**Background**

People who travel want photos and short films of themselves from a few metres away, without carrying a camera drone in its own bag. We need a foldable selfie quadcopter that lives in a jacket pocket and is flown from a phone. We mould small plastic parts and assemble electronics, and will build 50,000 a year.

**Goals**

- Stowed size at most 145 × 72 × 27 mm. Mass ready to fly at most 150 g.
- Flight time 0.16 h on a charge, at 7.6 V nominal and 34 W mean draw.
- 8 MP stills and 1080p video, with a light for close portraits. The user sets the view by hand anywhere from level to straight down, and it stays there.
- Control and live picture over 2.4 GHz Wi-Fi at 20 m. The craft holds its place outdoors by itself.
- It opens and stows by hand, and stays open against all flight loads.
- A flat wall met from any side must not reach the blades. This protection may come off by hand for the pocket.

**Constraints**

- Charging at 5 V through a Micro-USB B plug (6.9 × 1.8 mm). Pictures go on a microSD card (15 × 11 × 1 mm), changed without opening the craft.
- The user changes battery and propellers without tools.
- A control on the craft must stop the motors even if the software hangs.
- Use and charging at 0 to 40 °C, in dry weather.
- Our moulds can carry one side slide at most, and we have no plastic welding.

## Design

**What the pocket and the flight ask**

The 27 mm height and 72 mm width decide most of this craft. Four arms, four propellers, a battery and a camera must lie flat together. In flight the arms carry little: a rear rotor lifts about 40 g in hover. The harder load is the rotor's reaction, up to 4.8 mN·m, which tries to swing each arm on its fold.

**Four arms side by side**

Each arm is 10.2 mm square. Two stacked arms, with the 6.7 mm that a propeller stands above its arm and two 1.1 mm walls, need 20.4 + 6.7 + 2.2 = 29.3 mm. That is over the limit, so all four arms lie at one height, two abreast in a slot on each side.

The fold axes are upright. The rear arm is straight, 47 mm from fold to rotor, and turns 113° forward. The front arm has a 33° kink 12.5 mm from its fold and turns 125° rearward. The kink brings it inboard: the folded rotors stand 10.8 mm apart across the body. A straight front arm on the same fold, laid along the body, would lie where the rear arm lies.

The arms take 41 mm of the 65 mm body. A spine 20 mm wide is left between them for the electronics.

**Where the battery goes**

The pack is 36.8 × 41.5 × 10.5 mm. Reshaped to the spine's 18 mm inner width, it would be 85 mm long. With the 58 mm video board in line that makes 143 mm, before the camera has any room; a wider spine would make the whole craft wider in the pocket. The pack therefore lies across the tail, where only the rear arms pass. The folded front arms end just over 1 mm ahead of its bay.

The price is balance. The centre of mass lies an estimated 11 mm behind the rotors' centre. Over 137 mm between front and rear rotors, the rear pair carries 50 + 100 × 11/137 = 58 %.

**A motor lying in each arm**

A coreless 8.5 × 20 mm motor standing at the tip would need 20 + 5.5 mm of hub + 2.2 mm of walls = 27.7 mm, again too high. It would also be too weak: at 2 A it gives 1.23 × (2 − 0.15) = 2.28 mN·m, and a rear rotor asks 3.2 mN·m in hover.

So the motor lies along the arm and drives the rotor through bevel gears of 10 and 24 teeth. At 88 % efficiency the rotor gets 2.28 × 2.4 × 0.88 = 4.8 mN·m at peak. The continuous rating is 3.6 mN·m, which leaves 12 % over rear hover at 137 g. At 150 g it would be 3.6 / (3.2 × 150 / 137) = 1.03, only 3 %, so the motor's heating must be tested at the final mass.

At peak the teeth carry 4.8 / 3.2 mm = 1.5 N. The pinion is PA6 and the crown wheel acetal, both moulded and greased. The wheel sits above the pinion, so lift and tooth force both push it up against a steel washer. The 1.5 mm shaft is 420 steel, headed, hardened and ground, in two oil-filled bronze bushes. Slots above each motor and outlets below it let air past the can.

**Folds that hold themselves**

Each arm turns on a post of the lower body and, above, in the upper frame. The upper trunnion is hollow, so the motor leads pass on the axis and only twist. An O-ring squeezed from 1.5 to 1.32 mm takes up the end play.

A steel leaf, 0.4 × 2.1 mm on a 20 mm span, drops its nose into a notch at each end of the swing. It presses with 3 N in a notch and 8 N between them. The bending stress is then 8 × 20 / 4 / 0.056 = 710 MPa, hence hardened spring steel. The notches lie 2° past the stops, so the leaf keeps pushing the arm against its stop. I estimate 20 mN·m from the leaf, four times the rotor's peak reaction.

**Propellers and guards**

The propellers are 75 mm across, in PA6, pushed on a 1.4 mm spigot with a flat. Each guard is an arc of 45 mm radius on three spokes. Its tongue slides down a T-slot in the arm's tip, and two barbed legs keep it from lifting. It comes off before folding.

**Shell and moulds**

At 50,000 a year the plastic pieces are injection moulded. Lower body, upper frame and top cover are PC-ABS; arm trays and caps are PA6-GF30, fed from the root so that the fibres lie along the arm. The frame closes the arms' upper bearings, so the cover can come off without freeing the arms. The straight rear cap serves both sides. The rear trays are handed all the same, because of their notches; the front arms are handed by their kink. The lower body needs one slide, for the card slot, and the guard one for its clip. Screws, snaps and adhesive replace welding.

**Camera**

The camera housing turns on two trunnions in the nose. Squeezed O-rings give the friction, and a lug stops it at level and at 90° down. Its flex has a loop that pays out the 9 mm the tilt asks.

**Boards, power and the stop**

The flight board runs along the spine, with the video board under it. An aluminium liner spreads the video processor's heat. The GPS unit lies right under the cover; its top at 22.4 mm, plus 0.5 mm of air and a 1.1 mm roof, makes the 24 mm height. The foil antenna sits in the nose, clear of the liner.

Four motors draw 8 A at peak. The battery pins carry 10 A and the 20C pack gives 15 A. The processor holds a blocked motor to 2 A and stops all four after 0.2 s. If it hangs, that motor can draw 8 A through a 3 A socket and a 5 A MOSFET until the button is held; before release each drive needs a current limit in hardware.

The tail button works a main switch through its own controller. Held for 1 s, it cuts the drives whatever the processor does. The charger reads the pack's thermistor and works only between 0 and 45 °C.

**Assembly and service**

Leaves, camera, liner and video board go into the lower body first. Then come the closed arms, the flight board, the frame and the cover, whose screws enter from below. The rear two sit in the battery bay, so the pack is out before the cover opens. A fingernail frees the battery door. The card comes out through the spine's left wall, inside the arm slot.

**Check against the brief**

The model still has no belly feet, arm locks or guard screens, and its propellers still have the tight press.

- Stowed size: met. 24 mm high, or up to 27 mm with the feet that the camera needs, 130.3 mm long over the button and under 67 mm wide over the stowed blades.
- Mass: to be tested on the scales. The specification is 130 g; my estimate with guards is 137 g.
- Flight time: to be tested. 5.7 Wh / 34 W = 0.168 h, which uses the whole charge and leaves almost no reserve. Hover power grows with mass to the power 1.5, so each gram of arm locks and guard screens takes about 1.5 / 137 = 1.1 % off it. The processor lands the craft before the pack cuts out; if that leaves under 0.16 h, the pack must grow, within the 150 − 137 = 13 g that it shares with them.
- Stills and video: met by the bought 8 MP, 1080p module. Light: to be tested; the flash LED has 0.3 W, and if portraits stay dark a stronger one must replace it.
- View from level to straight down: range met; the hold is to be tested. Halfway down, the housing's edge stands about 2.2 mm below the belly, so a landing can push it out of its angle. Before release the belly needs feet over 2.2 mm high to keep it off flat ground; the height limit leaves 27 − 24 = 3 mm for them. Their places, clear of the battery door and the screw wells, must be worked out. On rough ground a landing can still push the camera.
- 20 m link and holding place: to be tested. The circuit around video processor and radio must still be drawn to the chip vendor's data.
- Arms stay open: to be tested; the fourfold margin over the rotor's reaction is an estimate.
- Flat wall: met from the sides, missed from ahead, from behind and at the corners. With the arms open, a wall stays at least 6 mm from the blades all round. But leaf and O-ring hold an arm with only about 30 mN·m, so by estimate 30 / 52 mm = 0.6 N on a guard from ahead, 30 / 57 mm = 0.5 N from behind, or 30 / 17 mm = 1.8 N at 45°, starts to fold its arm, and the wall can then reach the blades. The side facing the body is open, so fingers can still reach the blades there. Before release each arm needs a lock at its open stop, freed by hand, and each guard a screen towards the body that keeps fingers out, also on their way to the stop button. Their strength, room and mass must be worked out; 150 − 137 = 13 g are left.
- Stowing and battery by hand: met, but the guards are loose pieces in the pocket, and each propeller must be turned along its arm first.
- Opening by hand: to be tested. A stowed front arm has to be drawn out by its propeller's hub, which lies 32.5 − 18.5 = 14 mm inside the body's side, with 21 − 13.8 = 7.2 mm between the arm and the cover's edge. If fingers can't grip it there, the arm needs a pull tab.
- Propellers without tools: missed as drawn. I estimate 80 N to pull a new one off, which is hard for fingers. The press on the spigot must be lighter before release, as in hover it holds only 0.4 N; pull tests must show how light it can be without a propeller flying off.
- microSD: met; the arms must be open to reach the card.
- Micro-USB: to be tested. The opening, 8.4 × 3.1 mm, takes the plug, but the board's edge lies 1.6 mm behind the tail's face, so the plug's grip must be tried with the chosen socket.
- Stop without software: met by the circuit.
- 0 to 40 °C: to be tested. On a 40 °C day the pack may warm by only 5 °C before the charger stops, and motor and processor temperatures are still open. At 0 °C the pack gives less charge, and the flight time has only 5 % to spare, so the pack's size must be settled in the cold.
- One slide a mould, no welding: met as drawn. The arm locks and guard screens must keep to it, and the guard's clip already takes its one slide.

design.py (build123d, millimetres) builds the pieces and their assembly, and ends with product, the parts list, where each made piece names the folder of its shop programs. Its other words: bodies: what moves as one, the first standing still; joins: how the copies of a body hold; joints: a tree, each at 0 in the pose drawn; holds_by: the pair that keeps a setting, or hand, or load; lifted: off the floor for this move; stops: copies that meet at the end of a range; couples: gears, screws, belts and cables; followers: pushed along until they touch; cables: drawn only; order: each copy with the way it comes from, and how far; show: about six seconds of the product at work; limbs: a latch, tab or flap that bends as part of its piece; yearly: how many are made in a year; spec: the ratings, loads, sizes and flows of such a product; turn: leaves its place by turning; drives: what moves each axis; balances: it walks, flies, swims or balances. Part 1 of 2:

FILE: design.py
"""Folding pocket camera quadcopter. The nose points to -y; an arm's own x runs outward from its rotor's axis."""
import functools
from math import acos, asin, atan, atan2, copysign, cos, degrees, hypot, pi, radians, sin, tan

from build123d import *


# ---- Body
LENGTH, WIDTH, HEIGHT = 130, 65, 24
CORNER_R, TOP_R, BELLY_R = 15, 5, 1.5
WALL, PARTITION, FLOOR_R = 1.1, 1.0, 0.4
SKIN_DRAFT, DRAFT = 1, 0.6
GAP = 0.15  # between mouldings that don't move
SEAM_Z, COVER_Z, SLOT_Z = 15.6, 18, 21
CEILING_Z = HEIGHT - WALL
BAND, GROOVE_DEPTH, SEAM_CHAMFER = 36, 0.35, 0.25
SPINE_X, SPINE_Y = 10, -35.5
SLOT_FRONT_Y, SLOT_REAR_Y, SLOT_SLOPE = -42.5, 44.6, 2.6
ROOT_ROOM = 5.8  # from a pivot to the wall behind it
FRONT_NOOK_X, REAR_NOOK_X = 19.3, 21.3
DECK_Z = SEAM_Z + 1.1
LIGHT_Y, LIGHT_D = 16, 1.0
STOP_RIB_Y, STOP_RIB_Z = 4.4, 10  # on the spine's wall; a folded front arm rests on it
BELLY_VENT, BELLY_VENT_YS = (9, 1.5), range(-44, -20, 3)  # air enters here and round the camera
SPINE_VENT_W, SPINE_VENT_Z, SPINE_VENT_YS = 2.2, 12, range(-32, 1, 4)  # and leaves high in both slots

# ---- Battery bay
BAY_X, BAY_Y0, BAY_Y1, LEDGE_Z = 21, 12.1, 61.7, 11.5
LEDGE_X, BAY_Z = 19.8, 13.7
BAY_ROOF_Z = BAY_Z - WALL
BAY_RELIEF_X, BAY_RELIEF = 12, 0.7  # the front corners fall back from the folding arms' tips
WINDOW_YS, WINDOW_W, WINDOW_Z = (17.6, 33.5), 5.4, 3.7
DOOR_T, DOOR_GAP, DOOR_TONGUE_XS = 1.1, 0.25, (-8, 8)
LATCH_W, LATCH_T, LATCH_Y, LATCH_Z, LATCH_CATCH, NAIL_GAP = 7.4, 1, 15.6, 2, 0.8, 1.6  # a hook that carries the door close to the pack's contacts
LATCH_TIP, LATCH_LEAN = LATCH_Y + DOOR_GAP + LATCH_CATCH, (BAY_Z - LATCH_Z) * tan(radians(DRAFT))
LIP_Y, LIP_Z, SHUT_OFF = LATCH_Y + DOOR_GAP, LATCH_Z + 0.05, 3  # the door's lip on its barb; the lean of the core that forms the barb
BATTERY, BATTERY_Y, BATTERY_PLAY = (36.8, 41.5, 10.5), 39.3, 0.3  # a cased pack, good to 0.15
LAND_DEPTH = 0.4  # the lands lie sunk in the case
BAY_RIB_X, BAY_RIB_YS = 14.5, (25.5, 52)
SOCKET, SOCKET_AT, SOCKET_PITCH, SOCKET_PIN_D = (10.6, 3.6, 2.6), (0, 22.4), 3.5, 2  # sprung pins onto the pack's three lands

# ---- Screws: thread-forming, 1.7 in the body and 1.4 in arms and boards
BODY_PILOT, BODY_CLEAR, BODY_HEAD_ROOM, BODY_BOSS = 1.35, 1.9, 3.6, 3.6
SMALL_PILOT, SMALL_CLEAR, SMALL_HEAD_ROOM, SMALL_BOSS = 1.1, 1.6, 3.0, 3.0
COVER_SCREWS = [(side * x, y) for x, y in ((16.4, -58.4), (15.5, 56)) for side in (1, -1)]
FRAME_SCREWS = [(side * x, y) for x, y in ((24.5, -54.8), (26, 58.6)) for side in (1, -1)]
FRAME_PILOT_Z = SEAM_Z - 7
SPIGOT_BOSS = 3.7  # the cover screws' posts rise through the frame and locate it
NOSE_POSTS, SPINE_POST, BAY_POSTS = [(10.8, -46.3), (-10.8, -46.3)], (-6.4, -14.5), [(6.4, 15), (-6.4, 15)]
FLIGHT_SCREWS = [*NOSE_POSTS, SPINE_POST, *BAY_POSTS]  # no span is over 34 long, so the gyro's seat rings far above the motors' 570 Hz
FLIGHT_PEGS = [(9, 49), (-9, 49)]  # no screw points at the battery: the cover presses the board on these through two O-rings
FLIGHT_HOLES, BOARD_RING, BOARD_RING_ROOM = FLIGHT_SCREWS + FLIGHT_PEGS, (1.5, 1), 0.75
VIDEO_SCREWS = [(6.2, -46.3), (-5.5, -28.4), (5.2, 6.5)]
FLIGHT_PROPS, VIDEO_PROPS, PROP_D = [(7.4, 32.5), (-7.4, 32.5), (8.5, 58.4)], [(-6.2, -46.3), (-6.2, 7.2), (6.4, -16.4)], 1.8
COVER_SEAT_Z = 14.4  # the rear heads lie 0.4 deep in the bay's roof

# ---- Arms
ARM_W, ARM_Z0, ARM_SEAM_Z, ARM_Z1, ARM_WALL, SHOULDER_R = 10.2, 3.6, 10.4, 13.8, 0.8, 3
FRONT_PIVOT, FRONT_ROOT, FRONT_REACH, FRONT_SWEEP, KINK_R, FRONT_FOLD = (25, -47), 12.5, 39, 33, 9, 125
REAR_PIVOT, REAR_REACH, REAR_SWEEP, REAR_FOLD = (27.3, 50), 47, 23, 113
ARM_END, SLOT_END, CHEEK_END, TIP_R = 6.8, 7.9, 8.8, 3.2
TONGUE_W, THROAT_W, FOOT_W = 7.8, 4.4, 4
VENTS, VENT_PITCH, VENT_W, VENT_L, VENT_X = 8, 1.7, 0.7, 4.8, -18
OUTLETS, OUTLET_PITCH, OUTLET_W = 6, 2.3, 1.3  # under the motor
ARM_SCREW_XS, ARM_SEAT_Z, ARM_BOSS_Z = (5.35, -32.5), 6.6, 7.8
POST_D, POST_Z, PAD_D, PAD_Z = 4.8, 4.6, 9, 1.3
HEEL_D, HEEL_NOTCH_W, HEEL_NOTCH_R, HEEL_BIAS = 8, 2, 3.45, 2  # lower trunnion; its V-notches lie 2 degrees past the stops
NECK_D, NECK_BORE, NECK_Z, RUN_FIT = 6, 4.4, 17.2, 0.2  # hollow upper trunnion, through which the motor's plug is fed
FOLD_RING, FOLD_RING_ROOM = (6, 1.5), 1.32  # it takes up the end play
DECK_RIB_X, DECK_RIB_Z = 4.4, 19  # inboard of each pivot
# The detent leaf presses with 3 N in a notch and 8 N between two
DETENT_T, DETENT_W, DETENT_SPAN, DETENT_SEAT, DETENT_PLAY, DETENT_PINCH = 0.4, 2.1, 20, 1.2, 0.4, 0.04
DETENT_BEND_R, DETENT_ANGLE, DETENT_FLANK, DETENT_TIP = 1.1, 40, 0.9, 3.3  # its V-nose, whose tip, when free, is so far from the pivot
DETENT_RISE = (2 * DETENT_BEND_R + DETENT_T) * (1 - cos(radians(DETENT_ANGLE))) + DETENT_FLANK * sin(radians(DETENT_ANGLE))
DETENT_BACK, DETENT_END = DETENT_TIP + DETENT_RISE + DETENT_T, DETENT_SPAN / 2 + DETENT_SEAT

# ---- Rotor drives
MOTOR_D, MOTOR_L, MOTOR_X, MOTOR_SHAFT_D = 8.5, 20, -6.4, 1
AXIS_Z = (ARM_Z0 + ARM_Z1) / 2
CRADLE_XS, CRADLE_W = (-8.5, -25.3), 5.2  # narrow, so that air passes along the can in the arm's four corners
KEY_XS, KEY_L = (-3.6, MOTOR_X - MOTOR_L - 4.2), 1.6
MOTOR_RING, MOTOR_RING_ROOM, LEAD_SLOT_W = (5, 1.5), 1.15, 3.8  # the ring holds the can on its front stop and keeps it from turning
MOTOR_RING_X = MOTOR_X - MOTOR_L - MOTOR_RING_ROOM / 2
MODULE, PINION_TEETH, WHEEL_TEETH, SHIFT, BACKLASH, PRESSURE_ANGLE = 0.3, 10, 24, 0.25, 0.1, 20  # the module holds 3.6 from the apex
ADDENDUM, DEDENDUM = 0.9, 1.3  # stub teeth, greased
TOE, HEEL = 2.6, 3.85  # the teeth's ends, from the cones' apex
PINION_HUB_D, PINION_END = 2.3, 5.4  # a flat anvil presses it on until its toe is flush with the shaft's end
WHEEL_D, WHEEL_BACK, WHEEL_HUB_D = 7.8, 2.95, 3.1
SHAFT_D, SHAFT_Z0, SHAFT_L, SHAFT_CHAMFER = 1.5, 4.6, 14.5, 0.15
KNURL_D, KNURL_Z0, KNURL_Z1, PRESS = 1.6, 7.2, 11.2, 0.08  # the crown wheel's seat, between the ground journals
BUSH_D, BUSH_L, BUSH_BORE, BUSH_BOSS = 3, 2, 1.53, 4.8
BUSH_RIBS, BUSH_RIB_D, BUSH_PRESS = 6, 0.9, 0.04
PINION_PRESS = 0.03  # on the motor's knurl, which is drawn plain
SPIGOT_D, SPIGOT_FLAT, PROPELLER_PRESS = 1.4, 0.5, 0.06  # the shaft's top: its flat drives the propeller, and the press fit carries its lift
WASHER_D, WASHER_T = 3, 0.2
END_PLAY = 0.15  # under power the wheel runs up against the washer; a push on the propeller sets its hub on the lower bush
LOWER_BUSH_Z = ARM_Z0 + ARM_WALL
UPPER_BUSH_Z = AXIS_Z + WHEEL_BACK + WASHER_T
COLLAR_D, COLLAR_Z = 5, 14.6

# ---- Propellers: radius, leading edge y and z, trailing edge y and z, thickness, camber
HUB_D, HUB_Z0, HUB_Z1, HUB_MID_Z = 4, 15, 20.5, 18.3
DIMPLE_D, DIMPLE_Z = 1.3, 20.25
BLADE = [(0.8, 1.4, 18.5, -1.4, 18.1, 1.3, 0), (4.9, 3.7, 19.9, -2.9, 16.9, 1.1, 0.3), (9, 4.6, 20.2, -4.2, 16.0, 1.0, 0.6),
         (13.1, 4.7, 20.2, -5.2, 15.6, 0.9, 0.7), (17.2, 4.7, 20.2, -5.2, 15.7, 0.9, 0.7), (21.3, 4.7, 20.1, -4.7, 16.1, 0.8, 0.7),
         (25.4, 4.7, 20.1, -4.1, 16.5, 0.8, 0.6), (29.5, 4.7, 20.0, -3.5, 16.9, 0.8, 0.5), (33.6, 4.6, 19.9, -2.9, 17.3, 0.7, 0.4),
         (37.7, 4.5, 19.8, -2.3, 17.7, 0.7, 0.3)]
PROPELLER_R, BLADE_TIP_R = 37.5, 1.5
BLADE_EDGE = 0.5  # blunt edges

# ---- Guards
GUARD_R, GUARD_ANGLE, GUARD_CORNER_R, ROD_D, SPOKE_D = 45, 54, 4, 2.0, 1.8
GUARD_Z, GUARD_RISE = 12.3, 2.9  # the rods' height on the arm's line, and their rise to the corners
SPOKE_ROOT = (8, 3.2)
HOOD_X, SADDLE_END, SADDLE_Z, WEB_END, WEB_T = 5.8, 9.2, 14.4, 13.5, 1.3
FOOT_X, FOOT_Z, FOOT_T = 10.6, 3, 2
TONGUE_PLAY, WING_Z = 0.05, 5  # the tongue's core fills the T-slot's throat, and two solid wings at its foot lie behind the lips
CLIP_W, CLIP_BARB, CLIP_HOLD, CLIP_Z, CLIP_END, CLIP_FLEX = 0.9, 0.3, 60, 6.4, 5.5, 5  # two springy legs above the wings

# ---- Camera
CAMERA_W, CAMERA_H, CAMERA_Y, CAMERA_Z, CAMERA_FACE, CAMERA_WALL = 20.4, 12.5, -58.7, 6.4, 6.15, 1.1
NOTCH_W, NOTCH_Z = 21.2, 13
LENS_X, FLASH_X, LENS_Z, BEZEL_D, FLASH_D, APERTURE_D = -3.8, 5.3, 0.2, 7, 3.4, 3
FLASH_SINK = 0.45
FLANGE_T = 0.9
TRUNNION_D, TILT_RING, TILT_RING_ROOM, CHEEK_T, CAMERA_SLIDE = 4, (4, 1), 0.8, 1.3, 1.3
CHEEK_X = CAMERA_W / 2 + TILT_RING_ROOM
NOTCH_Y = CAMERA_Y + 7.8
LUG_X, LUG_W, LUG_T, LUG_R = 5.3, 7, 1.2, 8.7  # tilt stop
FLEX_W, FLEX_Z = 9.5, 2.4  # 18 ways at 0.5 mm
MODULE_SIZE, MODULE_DEPTH = 8.5, 6

# ---- Boards and what stands on them
BOARD_T, FLIGHT_Z, VIDEO_Z = 0.8, SEAM_Z, 4.6
FLIGHT_TOP, VIDEO_TOP = FLIGHT_Z + BOARD_T, VIDEO_Z + BOARD_T
USB_EDGE, FLIGHT_CORNER_R, VIDEO_CORNER_R = 63.4, 0.55, 0.8
FLIGHT_OUTLINE = [(13.4, -49), (13.4, -44.6), (8.5, -36.8), (8.5, 46.2), (12, 46.2), (12, 62.2), (0.5, 62.2), (0.5, USB_EDGE),
                  (-10, USB_EDGE), (-10, 62.2), (-12, 62.2), (-12, 46.2), (-8.5, 46.2), (-8.5, -36.8), (-13.4, -44.6), (-13.4, -49)]
VIDEO_X, VIDEO_Y0, VIDEO_Y1, POST_ROOM = 8.3, -48.5, 9.5, 2
VIDEO_OUTLINE = [(VIDEO_X, VIDEO_Y0), (VIDEO_X, VIDEO_Y1), (-VIDEO_X, VIDEO_Y1), (-VIDEO_X, SPINE_POST[1] + POST_ROOM), (SPINE_POST[0] + POST_ROOM, SPINE_POST[1] + POST_ROOM),
                 (SPINE_POST[0] + POST_ROOM, SPINE_POST[1] - POST_ROOM), (-VIDEO_X, SPINE_POST[1] - POST_ROOM), (-VIDEO_X, VIDEO_Y0)]
# The video processor's heat goes through its vias and a gap pad into an aluminium liner of the spine's floor and walls
PROCESSOR_AT, HEAT_PAD, HEAT_PAD_AT = (0.4, -28.4), (11, 11, 3.5), (1.8, -28.4)
LINER_T, LINER_R, LINER_Z, LINER_Y0, LINER_Y1 = 0.4, 0.5, 11.6, -35, 3.5
LINER_STEP = (SPINE_POST[0] + POST_ROOM, SPINE_POST[1] - POST_ROOM)  # its left side ends ahead of the post and the card
LINER_HOLES = [(VIDEO_SCREWS[1], SMALL_BOSS + 0.3), (VIDEO_PROPS[2], PROP_D + 0.3)]
USB_X, USB_W, USB_H = -4.8, 8.4, 3.1  # Micro-USB B
BUTTON_X, BUTTON_W, BUTTON_Z, BUTTON_H, BUTTON_PLAY, SWITCH_TRAVEL = 6.5, 5, 17.3, 3, 0.3, 0.25
BUTTON_TRAVEL = BUTTON_PLAY + SWITCH_TRAVEL
SWITCH, SWITCH_Y = (4.6, 3, 1.8), 60.2
GPS, GPS_Y, TAPE_T = (15, 15, 5.5), 32.5, 0.5
GPS_TAPE, BATTERY_PAD, PAD_R = (GPS[0] - 1, GPS[1] - 1, TAPE_T), (24, 9, 1.5), 1
BATTERY_PAD_Y = 54  # it and the socket's pins press the pack on its door
BARO_AT, BARO_PAD, BARO_RIB_Z = (0, 7), (9, 7, 6), CEILING_Z - 1  # the pad sticks to the cover, so that its bare, open face lies on the sensor's port
CARD, CARD_AT, CARD_LIFT, CARD_PLAY = (15, 11, 1), (-3.5, -4), 0.4, 0.25  # microSD; it stands 1 out of the spine's left wall
CARD_SOCKET, CARD_SOCKET_X = (14.6, 13.4, 1.7), -0.8
CONTACT_GRIP = 0.04  # by which the socket's contacts pinch the card
MOTOR_SOCKETS = [(4.2, -45), (-4.2, -45), (3, 51.4), (-3, 51.4)]
GPS_SOCKET, LINK_SOCKET, VIDEO_SOCKET, FLEX_SOCKET, ANTENNA_SOCKET = (-4, -8.8), (2, -14), (2, -19), (-0.7, -38.8), (-0.6, 6.4)
ANTENNA, ANTENNA_Z = (0.3, 14, 5), 11.8  # on the nose's slanted wall, clear of the liner

# The four corners: side, whether it is a front arm, hand of rotation (1: anticlockwise from above), blade angle
CORNERS = {"front right": (1, True, -1, 51), "front left": (-1, True, 1, -55), "rear right": (1, False, 1, -69), "rear left": (-1, False, -1, 64)}
LOW = (Align.CENTER, Align.CENTER, Align.MIN)
CUT = Mode.SUBTRACT


# ======== Features that many pieces share
def plan(points, radius=0):
    """A polygon as a sketch, with its corners rounded if a radius is given."""
    area = sum(a[0] * b[1] - a[1] * b[0] for a, b in zip(points, [*points[1:], points[0]]))
    with BuildSketch() as sketch:
        Polygon(*(points if area > 0 else points[::-1]), align=None)
        if radius:
            fillet(sketch.vertices(), radius)
    return sketch.sketch


def oblong(x0, x1, y0, y1, radius=0):
    return plan([(x0, y0), (x1, y0), (x1, y1), (x0, y1)], radius)


def flipped(points, side):
    return [(side * x, y) for x, y in points]


def pad(sketch, z0, z1, draft=0, mode=Mode.ADD):
    """Extrudes a sketch from z0 to z1; it narrows on the way by the draft."""
    with BuildPart() as prism:
        extrude([f if f.normal_at().Z > 0 else -f for f in sketch.faces()], amount=abs(z1 - z0), taper=draft)
        if prism.part.center().Z * (z1 - z0) < 0:
            mirror(about=Plane.XY, mode=Mode.REPLACE)
    return add(prism.part.moved(Location((0, 0, z0))), mode=mode)


def pocket(sketch, z0, z1):
    """A drafted hollow down from z0, rounded where its walls meet its floor."""
    with BuildPart() as hollow:
        pad(sketch, z0, z1, DRAFT)
        fillet(hollow.edges().group_by(Axis.Z)[0], FLOOR_R)
    return add(hollow.part, mode=CUT)


def turned(profile, at=(0, 0), mode=Mode.ADD):
    """Revolves a profile of (radius, z) about an upright axis."""
    place = Plane(origin=(*at, 0), x_dir=(1, 0, 0), z_dir=(0, -1, 0))
    return revolve(plan(profile).moved(place.location), Axis((*at, 0), (0, 0, 1)), mode=mode)


def peg(at, d, z0, z1, draft=0, lead=0, mode=Mode.ADD):
    """A round boss, d across at z0, with a chamfer of lead at its end."""
    way, end = (1 if z1 > z0 else -1), d / 2 - abs(z1 - z0) * tan(radians(draft))
    tip = [(end, z1 - way * lead), (end - lead, z1)] if lead else [(end, z1)]
    return turned([(0, z0), (d / 2, z0), *tip, (0, z1)], at, mode)


def bore(at, d, z0, z1, draft=0, lead=0, mode=CUT):
    """A hole from its mouth at z0, with a lead-in chamfer there."""
    way, end = (1 if z1 > z0 else -1), d / 2 - abs(z1 - z0) * tan(radians(draft))
    mouth = [(d / 2 + lead, z0), (d / 2, z0 + way * lead)] if lead else [(d / 2, z0)]
    return turned([(0, z0), *mouth, (end, z1), (0, z1)], at, mode)


def along_x(sketch, x0, x1, mode=Mode.ADD):
    """Extrudes a sketch of (y, z) from x0 to x1."""
    return extrude(sketch.moved(Plane.YZ.offset(min(x0, x1)).location), amount=abs(x1 - x0), dir=(1, 0, 0), mode=mode)


def along_y(sketch, y0, y1, mode=Mode.ADD):
    """Extrudes a sketch of (x, z) from y0 to y1."""
    return extrude(sketch.moved(Plane.XZ.offset(-min(y0, y1)).location), amount=abs(y1 - y0), dir=(0, 1, 0), mode=mode)


def disc(at, d):
    with BuildSketch() as sketch:
        with Locations(at):
            Circle(d / 2)
    return sketch.sketch


def polar(r, angle, start=(0, 0)):
    return (start[0] + r * cos(radians(angle)), start[1] + r * sin(radians(angle)))


def pivot(side, front):
    x, y = FRONT_PIVOT if front else REAR_PIVOT
    return (side * x, y)


PIVOTS = [pivot(side, front) for side, front, *_ in CORNERS.values()]


# ======== Body
def body_plan(inset=0):
    return oblong(inset - WIDTH / 2, WIDTH / 2 - inset, inset - LENGTH / 2, LENGTH / 2 - inset, CORNER_R - inset)


@functools.cache
def lower_skin():
    with BuildPart() as skin:
        pad(body_plan(), SEAM_Z, 0, SKIN_DRAFT)
        fillet(skin.edges().group_by(Axis.Z)[0], BELLY_R)
    return skin.part


@functools.cache
def upper_skin(inset=0):
    with BuildPart() as skin:
        pad(body_plan(inset), SEAM_Z, HEIGHT - inset, SKIN_DRAFT)
        fillet(skin.edges().group_by(Axis.Z)[-1], TOP_R - inset)
    return skin.part


def slot_plan(side, grown=0):
    """The room in which two arms stow. Its end walls stop the arms when they are open."""
    (fx, fy), (rx, ry), stop = FRONT_PIVOT, REAR_PIVOT, ARM_W / 2 + 0.1
    rear_stop = polar(stop, REAR_SWEEP + 90, REAR_PIVOT)
    points = [(WIDTH, fy - stop), (fx + 3.5, fy - stop), (fx + 1.5, fy - ROOT_ROOM), (FRONT_NOOK_X, fy - ROOT_ROOM), (SPINE_X, SPINE_Y),
              (SPINE_X, SLOT_REAR_Y), (REAR_NOOK_X, SLOT_REAR_Y), (REAR_NOOK_X, ry + ROOT_ROOM),
              polar((ry + ROOT_ROOM - rear_stop[1]) / sin(radians(REAR_SWEEP)), REAR_SWEEP, rear_stop), polar(WIDTH / 2, REAR_SWEEP, rear_stop)]
    with BuildSketch() as sketch:
        add(plan(flipped(points, side), PARTITION + 2 * FLOOR_R))
        if grown:
            offset(amount=grown)
    return sketch.sketch


def bay_plan(inset, radius):
    half = [(BAY_RELIEF_X, BAY_Y0 + inset), (BAY_X - inset, BAY_Y0 + BAY_RELIEF + inset), (BAY_X - inset, BAY_Y1 - inset)]
    return plan(half + flipped(half[::-1], -1), radius)


@functools.cache
def belly_recesses():
    """All that opens to the belly: battery bay with its windows, camera notch, vents, screw wells and the posts' cores."""
    with BuildPart() as rooms:
        pad(bay_plan(WALL, 0.6), 0, BAY_ROOF_Z, DRAFT)
        for side in (1, -1):
            pad(oblong(side * (LEDGE_X - WALL), side * BAY_X, BAY_Y0, SLOT_REAR_Y + WALL), BAY_ROOF_Z, LEDGE_Z - WALL, DRAFT, CUT)
            for y in BAY_RIB_YS:  # they locate the battery and seat the door
                pad(oblong(side * (LEDGE_X - WALL), side * BAY_X, y - 0.55, y + 0.55), BAY_ROOF_Z, DOOR_T, DRAFT, CUT)
            pad(oblong(side * (BAY_RIB_X - 0.55), side * (BAY_RIB_X + 0.55), BAY_Y0, BATTERY_Y - BATTERY[1] / 2 - BATTERY_PLAY), BAY_ROOF_Z, DOOR_T, DRAFT, CUT)
        for x, y in BAY_POSTS:  # they close the pilot holes of two board screws, ahead of the pack
            pad(oblong(x - SMALL_BOSS / 2, x + SMALL_BOSS / 2, BAY_Y0, y + SMALL_BOSS / 2, 1), BAY_ROOF_Z, BAY_ROOF_Z - 1.6, DRAFT, CUT)
        for y in WINDOW_YS:  # they air the battery
            pad(oblong(BAY_X - 2, BAY_X + 0.1, y - WINDOW_W / 2, y + WINDOW_W / 2), 0, WINDOW_Z, DRAFT)
        for x in DOOR_TONGUE_XS:
            pad(oblong(x - WINDOW_W / 2, x + WINDOW_W / 2, BAY_Y1 - 2, BAY_Y1 + 0.1), 0, WINDOW_Z, DRAFT)
        for y in BELLY_VENT_YS:
            pad(oblong(-BELLY_VENT[0] / 2, BELLY_VENT[0] / 2, y - BELLY_VENT[1] / 2, y + BELLY_VENT[1] / 2, 0.5), 0, WALL, DRAFT)
        pad(oblong(-NOTCH_W / 2, NOTCH_W / 2, -LENGTH / 2 - 1, NOTCH_Y), 0, WALL)
        pad(oblong(-NOTCH_W / 2, NOTCH_W / 2, -LENGTH / 2, CAMERA_Y), WALL, WALL + FLOOR_R + 0.1)
        along_x(plan([(-LENGTH / 2 - 1, WALL), (room_y(WALL), WALL), (room_y(NOTCH_Z), NOTCH_Z), (-LENGTH / 2 - 1, NOTCH_Z)]), -NOTCH_W / 2, NOTCH_W / 2)
        for side in (1, -1):  # draft on the notch's sides
            along_y(plan(flipped([(NOTCH_W / 2, WALL), (NOTCH_W / 2 - 0.12, NOTCH_Z), (NOTCH_W / 2, NOTCH_Z)], side)), -LENGTH / 2 - 1, CAMERA_Y, CUT)
        for at in COVER_SCREWS:
            bore(at, BODY_HEAD_ROOM + 0.2, 0 if at[1] < 0 else BAY_ROOF_Z, COVER_SEAT_Z, DRAFT, mode=Mode.ADD)
        for at in PIVOTS:
            bore(at, POST_D - 2, 0, POST_Z - 1, DRAFT, mode=Mode.ADD)
        for x, y in FRAME_SCREWS[2:]:
            bore((x + copysign(0.5, x), y - 0.3), POST_D - 2, 0, FRAME_PILOT_Z - WALL, DRAFT, mode=Mode.ADD)
    return rooms.part


def room_y(z):
    """The inner face of the nose wall at height z."""
    return WALL - LENGTH / 2 + (SEAM_Z - z) * tan(radians(DRAFT))


def detent_seats(side, front):
    """A slotted block for each end of a detent leaf, which rocks between the slot's lips; and the gap by which the leaf passes the slot's end wall."""
    (x, y), outward = pivot(side, front), -1 if front else 1
    back = x - side * (DETENT_BACK - DETENT_PINCH / 2)
    lip, face = back + side * (DETENT_T - DETENT_PINCH), back + side * (DETENT_T + DETENT_PLAY)
    pad(oblong(back - side * 1.4, face + side * 0.5, y + outward * (ROOT_ROOM - 1.5), y + outward * (ROOT_ROOM + 2)), SEAM_Z, PAD_Z, DRAFT, CUT)
    for way in (1, -1):
        pad(oblong(back - side * 1.7, face + side * WALL, y + way * DETENT_SPAN / 2, y + way * (DETENT_END + WALL)), WALL, PAD_Z + DETENT_W)
        mouth, end = y + way * DETENT_SPAN / 2, y + way * (DETENT_END + 0.05)
        pad(plan([(back, mouth), (lip, mouth), (lip, mouth + way * 0.4), (face, mouth + way * 0.7), (face, end), (back, end)]), ARM_Z0, PAD_Z, mode=CUT)
        along_y(plan([(back, PAD_Z + DETENT_W - 0.5), (lip, PAD_Z + DETENT_W - 0.5), (face, PAD_Z + DETENT_W), (back, PAD_Z + DETENT_W)]), mouth, end, CUT)


def folded_stop(side, front):
    """A rib out from the spine, or from the bay's corner, to the inner side of a folded arm."""
    if front:
        turn = FRONT_FOLD - FRONT_SWEEP
        x, y = polar(ARM_W / 2, turn + 90, polar(FRONT_ROOT, FRONT_FOLD, FRONT_PIVOT))
        x += (STOP_RIB_Y - y) / tan(radians(turn))
        return oblong(side * (SPINE_X - 0.5), side * (x + 0.06), STOP_RIB_Y - 0.6, STOP_RIB_Y + 0.6)
    return oblong(side * (BAY_X - 0.8), side * (REAR_PIVOT[0] - ARM_W / 2 + 0.06), BAY_Y0 + 1.4, BAY_Y0 + 2.6)


def card_slot():
    """Through the spine's left wall, with a flared mouth."""
    z, sections = VIDEO_TOP + CARD_LIFT + CARD[2] / 2, []
    for x, flare in ((SPINE_X - PARTITION - 0.4, 0), (SPINE_X + 0.3, 0.3)):
        w, h = CARD[1] / 2 + CARD_PLAY + flare, CARD[2] / 2 + CARD_PLAY + flare
        sections.append(oblong(CARD_AT[1] - w, CARD_AT[1] + w, z - h, z + h).moved(Plane.YZ.offset(-x).location))
    with BuildPart() as slot:
        loft(sections)
    return slot.part


def latch_hook():
    """It hangs from the bay's roof. A nail pushes it forward until its barb leaves the door's lip."""
    front = LATCH_Y - LATCH_T
    with BuildPart() as hook:
        along_x(plan([(front, 0), (LATCH_Y, 0), (LATCH_TIP, LATCH_Z - 0.4), (LATCH_TIP, LATCH_Z), (LATCH_Y, LATCH_Z), (LATCH_Y - LATCH_LEAN, BAY_Z), (front - 2 * LATCH_LEAN, BAY_Z)]), -LATCH_W, LATCH_W)
        pad(oblong(-LATCH_W / 2, LATCH_W / 2, 0, BAY_Y1), BAY_Z, 0, DRAFT, Mode.INTERSECT)
    return hook.part


def latch_window():
    """Through the bay's roof, down to the hook's barb."""
    flare, sections = (BAY_Z - LATCH_Z) * tan(radians(SHUT_OFF)), []
    for z, lean, wider in ((LATCH_Z, 0, 0), (BAY_Z, LATCH_LEAN, flare)):
        sections.append(oblong(-LATCH_W / 2 - wider, LATCH_W / 2 + wider, LATCH_Y - lean, LATCH_TIP + DOOR_GAP + wider).moved(Pos(0, 0, z)))
    with BuildPart() as window:
        loft(sections)
    return window.part


def trunnion_seat():
    """Open to the top, and long enough for the camera to come down behind the brow and move forward."""
    r = TRUNNION_D / 2 + RUN_FIT / 2
    with BuildSketch() as seat:
        add(plan([(CAMERA_Y, CAMERA_Z - r), (CAMERA_Y + r + CAMERA_SLIDE, CAMERA_Z - r), (CAMERA_Y + r + CAMERA_SLIDE + 0.15, SEAM_Z),
                  (CAMERA_Y - r - 0.15, SEAM_Z), (CAMERA_Y - r, CAMERA_Z), (CAMERA_Y, CAMERA_Z)]))
        add(disc((CAMERA_Y, CAMERA_Z), 2 * r))
    return seat.sketch


def make_lower_body():
    with BuildSketch() as room:
        add(body_plan(WALL))
        for side in (1, -1):
            add(slot_plan(side, PARTITION), mode=CUT)
        fillet(room.vertices().sort_by(lambda v: abs(v.X) * (v.Y < 0))[-2:] + room.vertices().sort_by(lambda v: abs(v.X) * (v.Y > 0))[-2:], 2 * FLOOR_R)
    with BuildPart() as body:
        add(lower_skin())
        chamfer(body.edges().group_by(Axis.Z)[-1], SEAM_CHAMFER)
        for side in (1, -1):
            pocket(slot_plan(side), SEAM_Z, WALL)
        pocket(room.sketch, SEAM_Z, WALL)
        # battery bay, with a window in its roof for the socket
        pad(bay_plan(0, 1.5), WALL, BAY_Z, DRAFT)
        for side in (1, -1):
            pad(oblong(side * LEDGE_X, side * (BAY_X + 0.2), BAY_Y0 - 1, SLOT_REAR_Y - 0.3), BAY_Z, LEDGE_Z, DRAFT, CUT)
        (sx, sy), (sw, sd, _) = SOCKET_AT, SOCKET
        pad(oblong(sx - sw / 2 - GAP, sx + sw / 2 + GAP, sy - sd / 2 - GAP, sy + sd / 2 + GAP, 0.3), BAY_Z, BAY_ROOF_Z, mode=CUT)
        # camera cheeks with their trunnion seats, and the wall on which the tilt lug rests
        for side in (1, -1):
            pad(oblong(side * (CHEEK_X - 0.05), side * (CHEEK_X + CHEEK_T), -LENGTH / 2 + 0.7, NOTCH_Y + WALL), WALL, NOTCH_Z, DRAFT)
            along_x(trunnion_seat(), side * (CHEEK_X - 0.2), side * (CHEEK_X + CHEEK_T + 0.2), CUT)
        pad(oblong(-CHEEK_X - 0.5, CHEEK_X + 0.5, NOTCH_Y, NOTCH_Y + WALL - 0.1), WALL, CAMERA_Z - LUG_T / 2, DRAFT)
        # pivot posts on thrust pads, and the detent leaves' seats
        for side, front, *_ in CORNERS.values():
            detent_seats(side, front)
            peg(pivot(side, front), PAD_D, WALL, PAD_Z)
            peg(pivot(side, front), POST_D, PAD_Z, POST_Z, DRAFT, lead=0.4)
        # stops on which the folded arms come to rest
        for side, front, *_ in CORNERS.values():
            pad(folded_stop(side, front), WALL, STOP_RIB_Z, DRAFT)
        # vents and the card's slot in the spine's walls
        for y in SPINE_VENT_YS:
            pad(oblong(-SPINE_X - 1, SPINE_X + 1, y - SPINE_VENT_W / 2, y + SPINE_VENT_W / 2), SEAM_Z, SPINE_VENT_Z, SKIN_DRAFT, CUT)
        add(card_slot(), mode=CUT)
        # screw posts
        for at in COVER_SCREWS:
            peg(at, BODY_HEAD_ROOM + 2.3, WALL if at[1] < 0 else BAY_Z, SEAM_Z, DRAFT)
            peg(at, SPIGOT_BOSS, SEAM_Z, DECK_Z, lead=0.3)
            bore(at, BODY_CLEAR, DECK_Z, COVER_SEAT_Z)
        corner, (x, y) = (WIDTH / 2 - CORNER_R, LENGTH / 2 - CORNER_R), FRAME_SCREWS[2]
        for side in (1, -1):  # the rear posts grow out of the corners
            tie = [(x - 1, y), (x - 1, REAR_PIVOT[1] + ROOT_ROOM + 0.4), (x + 1.5, REAR_PIVOT[1] + ROOT_ROOM + 0.4), *(polar(CORNER_R - 0.65, a, corner) for a in (31, 40, 50))]
            pad(plan(flipped(tie, side)), WALL, SEAM_Z, DRAFT)
        for at in FRAME_SCREWS:
            peg(at, BODY_BOSS + 0.2, WALL, SEAM_Z, DRAFT)
            bore(at, BODY_PILOT, SEAM_Z, FRAME_PILOT_Z, lead=0.25)
        pad(oblong(0.5 - SPINE_X, SPINE_POST[0], SPINE_POST[1] - 0.9, SPINE_POST[1] + 0.9), WALL, SPINE_VENT_Z - 0.5, DRAFT)
        for at in FLIGHT_SCREWS:
            peg(at, SMALL_BOSS + 0.3, BAY_Z if at in BAY_POSTS else WALL, FLIGHT_Z, DRAFT)
            bore(at, SMALL_PILOT, FLIGHT_Z, FLIGHT_Z - 3.7, lead=0.2)
        for at in FLIGHT_PEGS:
            peg(at, SMALL_BOSS, BAY_Z, FLIGHT_Z, DRAFT)
            peg(at, SMALL_CLEAR - RUN_FIT, FLIGHT_Z, FLIGHT_TOP + BOARD_RING_ROOM + 0.4, lead=0.2)
        for at in VIDEO_SCREWS:
            peg(at, SMALL_BOSS + 0.1, WALL, VIDEO_Z, DRAFT)
            bore(at, SMALL_PILOT, VIDEO_Z, VIDEO_Z - 3.7, lead=0.2)
        for at in FLIGHT_PROPS:
            peg(at, PROP_D, BAY_Z, FLIGHT_Z, DRAFT)
        for at in VIDEO_PROPS:
            peg(at, PROP_D, WALL, VIDEO_Z, DRAFT)
        add(belly_recesses(), mode=CUT)
        add(latch_hook())
        add(latch_window(), mode=CUT)
    return body.part


def frame_wall(side):
    """The slot's inner wall above the seam, with a cross wall at each end."""
    t, neck = PARTITION + 0.3, 13.8
    return plan(flipped([(WIDTH / 2, SLOT_FRONT_Y), (neck + 0.3, SLOT_FRONT_Y), (SPINE_X, SPINE_Y - 0.5), (SPINE_X, SLOT_REAR_Y), (WIDTH / 2, SLOT_REAR_Y),
                         (WIDTH / 2, SLOT_REAR_Y + t), (SPINE_X - t, SLOT_REAR_Y + t), (SPINE_X - t, SPINE_Y - 0.9), (neck - 0.55, SLOT_FRONT_Y - t), (WIDTH / 2, SLOT_FRONT_Y - t)], side))


BRIDGE_Z = 20.2  # underside of the bar that ties the frame's two rails


def make_upper_frame():
    nose_x, nose_y = FLIGHT_OUTLINE[0]
    tail_x = FLIGHT_OUTLINE[4][0]
    with BuildPart() as walls:
        for side in (1, -1):
            pad(frame_wall(side), SEAM_Z, CEILING_Z, DRAFT)
        pad(oblong(-SPINE_X + 0.5, SPINE_X - 0.5, SLOT_REAR_Y + 0.1, SLOT_REAR_Y + PARTITION), BRIDGE_Z, CEILING_Z)
        add(upper_skin(WALL + GAP), mode=Mode.INTERSECT)
    with BuildPart() as band_room:
        pad(oblong(-BAND / 2 - GAP, BAND / 2 + GAP, -LENGTH, LENGTH), SEAM_Z, COVER_Z)
        pad(body_plan(WALL + GAP), SEAM_Z, COVER_Z, SKIN_DRAFT, CUT)
    with BuildPart() as frame:
        # nose deck and two tail decks, with the rim that shows round the corners
        pad(body_plan(), SEAM_Z, COVER_Z, SKIN_DRAFT)
        chamfer(frame.edges().group_by(Axis.Z)[-1], SEAM_CHAMFER)
        pad(body_plan(WALL), COVER_Z, DECK_Z, mode=CUT)
        add(band_room.part, mode=CUT)
        pad(oblong(-WIDTH, WIDTH, SLOT_FRONT_Y, SLOT_REAR_Y), SEAM_Z, COVER_Z, mode=CUT)
        pad(oblong(-nose_x - 0.4, nose_x + 0.4, nose_y - 0.4, 0, 1), SEAM_Z, COVER_Z, mode=CUT)
        pad(oblong(-tail_x - 0.4, tail_x + 0.4, 0, LENGTH), SEAM_Z, COVER_Z, mode=CUT)
        add(walls.part)
        # upper bearings of the arms, each with the seat of an O-ring
        for at in PIVOTS:
            peg(at, FOLD_RING[0] + 2 * FOLD_RING[1] - 0.2, SEAM_Z, ARM_Z1 + FOLD_RING_ROOM)
            bore(at, NECK_D + RUN_FIT, ARM_Z1 + FOLD_RING_ROOM, COVER_Z, lead=0.3)
        for (x, y), (_, screw_y) in zip(PIVOTS, FRAME_SCREWS):  # ribs that carry the rings' thrust to the cross walls
            rib_x, wall_y = x - copysign(DECK_RIB_X, x), SLOT_FRONT_Y - 0.6 if y < 0 else SLOT_REAR_Y + 0.6
            pad(oblong(rib_x - 0.55, rib_x + 0.55, wall_y, screw_y - copysign(2, y)), DECK_Z, DECK_RIB_Z, DRAFT)
        for at in COVER_SCREWS:
            bore(at, SPIGOT_BOSS + 0.1, SEAM_Z, DECK_Z)
        for at in FRAME_SCREWS:
            bore(at, BODY_CLEAR, SEAM_Z, DECK_Z)
        # legs that keep the camera's trunnions in their seats, and its stop at 90 degrees down
        r = TRUNNION_D / 2 + RUN_FIT / 2
        for side in (1, -1):
            pad(oblong(side * (CHEEK_X - 0.05), side * (CHEEK_X + CHEEK_T), CAMERA_Y - r, CAMERA_Y + r + CAMERA_SLIDE), SEAM_Z, CAMERA_Z - r + 0.2, DRAFT)
            along_x(disc((CAMERA_Y, CAMERA_Z), 2 * r), side * (CHEEK_X - 1), side * (CHEEK_X + 2), CUT)
            along_x(plan([(CAMERA_Y + r, 0), (CAMERA_Y + r, CAMERA_Z), (CAMERA_Y, CAMERA_Z), (CAMERA_Y - r / 2, CAMERA_Z + 0.7 * r), (CAMERA_Y - 2 * r, CAMERA_Z + 0.7 * r), (CAMERA_Y - 2 * r, 0)]),
                    side * (CHEEK_X - 1), side * (CHEEK_X + 2), CUT)
        pad(oblong(LUG_X - LUG_W / 2, LUG_X + LUG_W / 2, CAMERA_Y - LUG_T / 2 - WALL, CAMERA_Y - LUG_T / 2), SEAM_Z, NOTCH_Z + 0.2)
    return frame.part


LIGHT_STEM_D, LIGHT_SEAT, LIGHT_Z0 = 2.4, 1.8, FLIGHT_TOP + 1.6


def cover_section(inset):
    """The cover's outer line from nose to tail, as (y, z)."""
    y, lean = LENGTH / 2 - inset, (HEIGHT - inset - SEAM_Z) * tan(radians(SKIN_DRAFT))
    with BuildSketch() as section:
        add(plan([(-y, SEAM_Z), (y, SEAM_Z), (y - lean, HEIGHT - inset), (lean - y, HEIGHT - inset)]))
        fillet(section.vertices().group_by(Axis.Y)[-1], TOP_R - inset)
    return section.sketch


def band_grooves():
    """The two V-shaped seams between the centre band and the side strips."""
    half = GROOVE_DEPTH + 0.2
    with BuildPart() as grooves:
        for x in (BAND / 2, -BAND / 2):
            pad(oblong(x - half, x + half, -LENGTH / 2 - 1, LENGTH / 2 + 1), SEAM_Z, HEIGHT + 1)
            loft([cover_section(GROOVE_DEPTH - abs(step)).moved(Plane.YZ.offset(x + step).location) for step in (-half, 0, half)], ruled=True, mode=CUT)
    return grooves.part


def make_top_cover():
    with BuildPart() as cover:
        add(upper_skin())
        add(upper_skin(WALL), mode=CUT)
        # only the band reaches down to the main seam; the skirts are cut up over the slots
        for side in (1, -1):
            pad(oblong(side * BAND / 2, side * WIDTH, -LENGTH, LENGTH), SEAM_Z, COVER_Z, mode=CUT)
        along_x(plan([(SLOT_FRONT_Y, COVER_Z), (SLOT_REAR_Y, COVER_Z), (SLOT_REAR_Y - SLOT_SLOPE, SLOT_Z), (SLOT_FRONT_Y + SLOT_SLOPE, SLOT_Z)]), -WIDTH, WIDTH, CUT)
        add(band_grooves(), mode=CUT)
        for at in COVER_SCREWS:
            peg(at, BODY_BOSS + 0.1, CEILING_Z, DECK_Z, DRAFT)
            bore(at, BODY_PILOT, DECK_Z, CEILING_Z, lead=0.25)
        for at in FLIGHT_PEGS:
            peg(at, BODY_BOSS + 0.1, CEILING_Z, FLIGHT_TOP + BOARD_RING_ROOM, DRAFT)
            bore(at, SMALL_CLEAR + 0.1, FLIGHT_TOP + BOARD_RING_ROOM, CEILING_Z, DRAFT)
        for dx in (-3, 0, 3):  # they carry the barometer's pad
            pad(oblong(BARO_AT[0] + dx - 0.45, BARO_AT[0] + dx + 0.45, BARO_AT[1] - BARO_PAD[1] / 2, BARO_AT[1] + BARO_PAD[1] / 2), CEILING_Z, BARO_RIB_Z)
        # hole and seat of the light guide
        peg((0, LIGHT_Y), LIGHT_STEM_D + 1.9, CEILING_Z, CEILING_Z - 1.5)
        bore((0, LIGHT_Y), LIGHT_STEM_D + 0.1, CEILING_Z - 1.5, CEILING_Z, lead=0.2)
        bore((0, LIGHT_Y), LIGHT_D + 0.1, CEILING_Z, HEIGHT)
        # notches in the tail for the Micro-USB socket and the button
        for x, w, top in ((USB_X, USB_W, FLIGHT_TOP + USB_H), (BUTTON_X, BUTTON_W + 2 * RUN_FIT, BUTTON_Z + BUTTON_H / 2 + RUN_FIT)):
            along_y(plan([(x - w / 2 - 0.05, SEAM_Z), (x + w / 2 + 0.05, SEAM_Z), (x + w / 2, top), (x - w / 2, top)]), LENGTH / 2 - 3, LENGTH / 2, CUT)
    return cover.part


def make_battery_door():
    edge, w, riser = BAY_Y1 - WALL - DOOR_GAP, WINDOW_W / 2 - 0.3, LATCH_Y + NAIL_GAP
    with BuildPart() as door:
        pad(bay_plan(WALL + DOOR_GAP, 0.6), 0, DOOR_T)
        # notch for the hook and a nail, and the lip that lies on the hook's barb
        pad(oblong(-LATCH_W / 2 - 1, LATCH_W / 2 + 1, BAY_Y0, riser, 0.5), 0, DOOR_T, mode=CUT)
        along_x(plan([(riser, DOOR_T), (riser + LATCH_T, DOOR_T), (riser + LATCH_T, LIP_Z + LATCH_T), (LIP_Y + 0.4, LIP_Z + LATCH_T), (LIP_Y, LIP_Z + 0.5), (LIP_Y, LIP_Z), (riser, LIP_Z)]),
                -LATCH_W / 2, LATCH_W / 2)
        for x in DOOR_TONGUE_XS:  # tongues that reach through the bay's rear wall and lie on the floor
            along_x(plan([(edge - 1, 0), (BAY_Y1 - 0.4, 0), (BAY_Y1 - 0.4, WALL + 0.05), (BAY_Y1 + 0.6, WALL + 0.05), (BAY_Y1 + 0.85, WALL + 0.3), (BAY_Y1 + 0.85, WALL + 1.05),
                          (edge + 0.75, WALL + 1.05), (edge - 0.05, DOOR_T), (edge - 1, DOOR_T)]), x - w, x + w)
    return door.part


BUTTON_Y = LENGTH / 2 - WALL - 0.06  # the flange's outer face


def make_power_button():
    """Along z, from the flange's outer face."""
    with BuildPart() as button:
        pad(oblong(-BUTTON_W / 2 - 1, BUTTON_W / 2 + 1, -BUTTON_H / 2, BUTTON_Z - FLIGHT_TOP - 0.3, 0.5), 0, -FLANGE_T)  # it passes over the board
        pad(oblong(-BUTTON_W / 2, BUTTON_W / 2, -BUTTON_H / 2, BUTTON_H / 2, 0.5), 0, WALL + 0.35)
        fillet(button.edges().group_by(Axis.Z)[-1], 0.3)
    return button.part


def make_light_guide():
    with BuildPart() as guide:
        turned([(0, LIGHT_Z0), (LIGHT_STEM_D / 2 - 0.3, LIGHT_Z0), (LIGHT_STEM_D / 2, CEILING_Z - LIGHT_SEAT), (LIGHT_STEM_D / 2, CEILING_Z), (LIGHT_D / 2, CEILING_Z),
                (LIGHT_D / 2, HEIGHT - 0.2), (0, HEIGHT - 0.2)])
    return guide.part


# ======== Arms
def arm_pivot(front):
    """The fold axis in the arm's own frame; an arm is drawn for the right side."""
    return polar(-FRONT_ROOT, FRONT_SWEEP, (-FRONT_REACH, 0)) if front else (-REAR_REACH, 0)

def arm_plan(front, inset, end, corner_r):
    half, root, way = ARM_W / 2 - inset, arm_pivot(front), FRONT_SWEEP if front else 0
    sides = []
    with BuildSketch() as sketch:
        with BuildLine():
            for side in (1, -1):
                start = polar(side * half, way + 90, root)
                if front:
                    kink = (-FRONT_REACH - side * half * tan(radians(way / 2)), side * half)
                    FilletPolyline(start, kink, (end, side * half), radius=KINK_R + side * half)
                else:
                    Line(start, (end, side * half))
                sides.append(start)
            ThreePointArc(sides[0], polar(-half, way, root), sides[1])
            Line((end, half), (end, -half))
        make_face()
        fillet(sketch.vertices().group_by(Axis.X)[-1], corner_r)
    return sketch.sketch


@functools.cache
def tray_skin(front):
    with BuildPart() as skin:
        pad(arm_plan(front, 0, CHEEK_END, 0.8), ARM_SEAM_Z, ARM_Z0, DRAFT)
        fillet(skin.edges().group_by(Axis.Z)[0], 0.5)
    return skin.part


@functools.cache
def cap_skin(front, inset=0):
    with BuildPart() as skin:
        pad(arm_plan(front, inset, ARM_END - inset, TIP_R - inset), ARM_SEAM_Z, ARM_Z1 - inset, DRAFT)
        fillet(skin.edges().group_by(Axis.Z)[-1], SHOULDER_R - inset)
    return skin.part


def guard_slot(play=0, end=CHEEK_END + 1):
    """The T-slot in an arm's tip; less its play, the guard's tongue."""
    w, n = TONGUE_W / 2 - play, THROAT_W / 2 - play
    half = [(ARM_END + play, w), (SLOT_END - play, w), (SLOT_END - play, n), (end, n)]
    return plan(half + [(x, -y) for x, y in half[::-1]])


def slot_half(width, z):
    """Half a width of the T-slot at height z."""
    return width / 2 - (ARM_SEAM_Z - z) * tan(radians(DRAFT))


def barb_slope(out):
    """A point (y, z) of the face on which a guard's barb catches, so far out from the T-slot's side."""
    return (slot_half(TONGUE_W, CLIP_Z) + out, CLIP_Z - out / tan(radians(CLIP_HOLD)))


def clip_ledges():
    """The T-slot widens at its lower end; the guard's barbs catch under the slopes."""
    deepest = barb_slope(CLIP_BARB + 0.05)
    half = [(deepest[0] + 0.03, ARM_Z0), deepest, barb_slope(-0.2)]
    with BuildPart() as ledges:
        along_x(plan(half + flipped(half[::-1], -1)), ARM_END + 0.02, SLOT_END - 0.02)
    return ledges.part


@functools.cache
def tray_recesses(front):
    """What opens to an arm's underside: two screw wells and the socket for the post."""
    with BuildPart() as rooms:
        for x in ARM_SCREW_XS:
            bore((x, 0), SMALL_HEAD_ROOM + 0.1, ARM_Z0, ARM_SEAT_Z, DRAFT, mode=Mode.ADD)
        pad(oblong(ARM_SCREW_XS[0], ARM_END + 0.5, -1.3, 1.3), ARM_Z0, ARM_SEAT_Z, DRAFT)
        bore(arm_pivot(front), POST_D + RUN_FIT, PAD_Z, POST_Z + 0.3, DRAFT, lead=0.3, mode=Mode.ADD)
    return rooms.part


def motor_bed(top):
    """The half round in which the can lies, run out straight to the shell's open side."""
    with BuildSketch() as bed:
        add(disc((0, AXIS_Z), MOTOR_D - 0.04))
        if top:
            add(oblong(0.02 - MOTOR_D / 2, MOTOR_D / 2 - 0.02, AXIS_Z, top))
    return bed.sketch


def bush_seat(mouth, bottom):
    """A blind seat whose crush ribs take up the moulding's scatter."""
    with BuildPart() as seat:
        bore((0, 0), BUSH_D + 0.1, mouth, bottom, lead=0.15, mode=Mode.ADD)
        for k in range(BUSH_RIBS):
            peg(polar((BUSH_D - BUSH_PRESS + BUSH_RIB_D) / 2, 360 * k / BUSH_RIBS), BUSH_RIB_D, bottom, mouth + copysign(0.2, bottom - mouth), lead=0.15, mode=CUT)
    add(seat.part, mode=CUT)


def tray(front):
    root, inner, floor = arm_pivot(front), ARM_W / 2 - ARM_WALL / 2, ARM_Z0 + ARM_WALL
    sweep, fold = (-FRONT_SWEEP, -FRONT_FOLD) if front else (REAR_SWEEP, REAR_FOLD)
    notches = [180 - sweep - copysign(HEEL_BIAS, fold), 180 - sweep + fold + copysign(HEEL_BIAS, fold)]
    with BuildPart() as shell:
        add(tray_skin(front))
        pocket(arm_plan(front, ARM_WALL, ARM_END - ARM_WALL, TIP_R - ARM_WALL), ARM_SEAM_Z, floor)
        # lower trunnion, with a V-notch for the detent open and one folded
        peg(root, HEEL_D, ARM_Z0, PAD_Z, lead=0.4)
        mouth = HEEL_D / 2 * cos(asin(HEEL_NOTCH_W / HEEL_D))
        flank = [(r, HEEL_NOTCH_W / 2 + r - mouth) for r in (HEEL_NOTCH_R, HEEL_D / 2)]
        for angle in notches:
            pad(plan(flank + [(r, -w) for r, w in flank[::-1]]).moved(Pos(*root) * Rot(0, 0, angle)), PAD_Z, ARM_Z0, mode=CUT)
        peg(root, POST_D + RUN_FIT + 2 * ARM_WALL + 0.1, floor, POST_Z + 0.3 + ARM_WALL)
        # motor cradles, the can's front stop, and the wall behind its ring with a slot for the leads
        for x in CRADLE_XS:
            pad(oblong(x - 0.45, x + 0.45, -CRADLE_W / 2, CRADLE_W / 2), floor, AXIS_Z - 3.45)
            along_x(motor_bed(ARM_SEAM_Z), x - 0.5, x + 0.5, CUT)
        pad(oblong(MOTOR_X, MOTOR_X + 0.9, -CRADLE_W / 2, CRADLE_W / 2), floor, AXIS_Z - 2.2)
        back = MOTOR_X - MOTOR_L - MOTOR_RING_ROOM
        pad(oblong(back - 1, back, -inner, inner), floor, ARM_SEAM_Z - 0.2, DRAFT)
        pad(oblong(back - 1.1, back + 0.1, -LEAD_SLOT_W / 2, LEAD_SLOT_W / 2), ARM_SEAM_Z, AXIS_Z - 0.6, mode=CUT)
        # outlets of the air that the propeller drives in at the cap's slots
        with Locations((VENT_X, 0, ARM_Z0)):
            with GridLocations(OUTLET_PITCH, 0, OUTLETS, 1):
                Box(OUTLET_W, VENT_L, ARM_WALL, align=LOW, mode=CUT)
        # ribs that take the cap's front keys between them, and so put the two bushes in line
        for side in (1, -1):
            for way in (1, -1):
                near = KEY_XS[0] + way * (KEY_L / 2 - 0.02)
                pad(oblong(near, near + way * 0.9, side * (inner - 1.3), side * inner), floor, AXIS_Z + 0.5, DRAFT)
        # seat of the lower bush
        peg((0, 0), BUSH_BOSS, floor, LOWER_BUSH_Z + BUSH_L - 0.1)
        pad(oblong(0, ARM_SCREW_XS[0], -1.4, 1.4), floor, LOWER_BUSH_Z + BUSH_L - 0.3)
        bush_seat(LOWER_BUSH_Z + BUSH_L - 0.1, LOWER_BUSH_Z)
        # screw wells
        for x in ARM_SCREW_XS:
            peg((x, 0), SMALL_HEAD_ROOM + 0.1 + 2 * ARM_WALL, floor, ARM_BOSS_Z, DRAFT)
            bore((x, 0), SMALL_CLEAR, ARM_BOSS_Z, ARM_SEAT_Z)
        pad(oblong(ARM_SCREW_XS[0], SLOT_END, -SMALL_BOSS / 2, SMALL_BOSS / 2), ARM_SEAM_Z, ARM_BOSS_Z, mode=CUT)
        add(tray_recesses(front), mode=CUT)
        pad(guard_slot(), ARM_SEAM_Z, ARM_Z0, DRAFT, CUT)
        add(clip_ledges(), mode=CUT)
    return shell.part


def cap(front):
    root, inner, roof = arm_pivot(front), ARM_W / 2 - ARM_WALL, ARM_Z1 - ARM_WALL
    with BuildPart() as room:  # less the motor cradles, the seat of the upper bush and two screw bosses
        add(cap_skin(front, ARM_WALL))
        for x in CRADLE_XS:
            pad(oblong(x - 0.45, x + 0.45, -CRADLE_W / 2, CRADLE_W / 2), ARM_Z1, AXIS_Z + 3.45, mode=CUT)
            along_x(motor_bed(0), x - 0.45, x + 0.45)
        pad(oblong(-ARM_W * 3, 0, -ARM_W, ARM_W), ARM_Z0, ARM_SEAM_Z, mode=CUT)
        for x in KEY_XS:
            for side in (1, -1):
                pad(oblong(x - KEY_L / 2, x + KEY_L / 2, side * (inner - 0.9), side * ARM_W), ARM_Z1, ARM_SEAM_Z, mode=CUT)
        peg((0, 0), BUSH_BOSS, ARM_Z1, UPPER_BUSH_Z + 0.1, mode=CUT)
        for x in ARM_SCREW_XS:
            peg((x, 0), SMALL_BOSS - 0.1, ARM_Z1, ARM_SEAM_Z, DRAFT, mode=CUT)
    with BuildPart() as shell:
        add(cap_skin(front))
        # collar round the rotor shaft; the O-ring's seat and the hollow trunnion at the root
        peg((0, 0), COLLAR_D, ARM_Z1 - 0.6, COLLAR_Z, lead=0.3)
        peg(root, ARM_W - 1, ARM_Z1 - 2, ARM_Z1)
        peg(root, NECK_D, ARM_Z1, NECK_Z, DRAFT, lead=0.3)
        add(room.part, mode=CUT)
        bore(root, NECK_BORE, roof - 1, NECK_Z, DRAFT)
        # bosses and four keys reach down into the tray and locate the cap
        for x in ARM_SCREW_XS:
            peg((x, 0), SMALL_BOSS - 0.2, ARM_SEAM_Z, ARM_BOSS_Z)
        for x in KEY_XS:
            half = [(KEY_L / 2, ARM_SEAM_Z), (KEY_L / 2, ARM_BOSS_Z + 0.3), (KEY_L / 2 - 0.3, ARM_BOSS_Z)]
            for side in (1, -1):
                along_y(plan([(x + dx, z) for dx, z in half + flipped(half[::-1], -1)]), side * (inner - 0.9), side * (inner - 0.06))
        bore((0, 0), WHEEL_D + 0.3, ARM_BOSS_Z, UPPER_BUSH_Z - 0.05)
        for x, end in zip(ARM_SCREW_XS, (ARM_SEAT_Z + 5.5, roof)):
            bore((x, 0), SMALL_PILOT, ARM_BOSS_Z, end)
        bush_seat(UPPER_BUSH_Z + 0.1, UPPER_BUSH_Z + BUSH_L)
        bore((0, 0), SHAFT_D + 0.4, UPPER_BUSH_Z, COLLAR_Z)
        # cooling slots over the motor
        with Locations((VENT_X, 0, ARM_Z1 - 1.5)):
            with GridLocations(VENT_PITCH, 0, VENTS, 1):
                Box(VENT_W, VENT_L, 2, align=LOW, mode=CUT)
    return shell.part


@functools.cache
def make_front_tray_right():
    return tray(True)


def make_front_tray_left():
    return mirror(make_front_tray_right(), Plane.XZ)


@functools.cache
def make_rear_tray_right():
    return tray(False)


def make_rear_tray_left():
    return mirror(make_rear_tray_right(), Plane.XZ)


@functools.cache
def make_front_cap_right():
    return cap(True)


def make_front_cap_left():
    return mirror(make_front_cap_right(), Plane.XZ)


def make_rear_cap():
    return cap(False)


def make_detent_spring():
    """Along x, on z = 0, with its nose up."""
    r, t, a = DETENT_BEND_R, DETENT_T, DETENT_ANGLE
    nose = (0, DETENT_RISE - r)  # the centres of the middle bend and of those beside it
    knee = ((2 * r + t) * sin(radians(a)) + DETENT_FLANK * cos(radians(a)), r + t)
    with BuildPart() as leaf:
        with BuildSketch(Plane.XZ):
            with BuildLine():
                for over, under in ((r + t, r), (r, r + t)):
                    CenterArc(nose, over, 90, -a)
                    Line(polar(over, 90 - a, nose), polar(under, 270 - a, knee))
                    CenterArc(knee, under, 270 - a, a)
                    Line(polar(under, 270, knee), (DETENT_END, knee[1] - under))
                Line((DETENT_END, 0), (DETENT_END, t))
                Line((0, DETENT_RISE), (0, DETENT_RISE + t))
            make_face()
            mirror(about=Plane.YZ)
        extrude(amount=DETENT_W / 2, both=True)
    return leaf.part


# ======== Rotor drive
def bevel_flank(teeth, mate, shift):
    """One flank of a straight bevel tooth, a spherical involute from root to tip, as (angle from the axis, half the tooth's angle)."""
    pitch, cone = atan(teeth / mate), MODULE * hypot(teeth, mate) / 2
    base = asin(sin(pitch) * cos(radians(PRESSURE_ANGLE)))
    root, tip = pitch - atan(MODULE * (DEDENDUM - shift) / cone), pitch + atan(MODULE * (ADDENDUM + shift) / cone)
    involute = lambda a: acos(cos(a) / cos(base)) / sin(base) - acos(tan(base) / tan(a)) if a > base else 0
    half = (pi / 2 + 2 * shift * tan(radians(PRESSURE_ANGLE)) - BACKLASH / 2 / MODULE) / teeth + involute(pitch)
    return [(a, half - involute(a)) for a in (root + (tip - root) * k / 5 for k in range(6))]
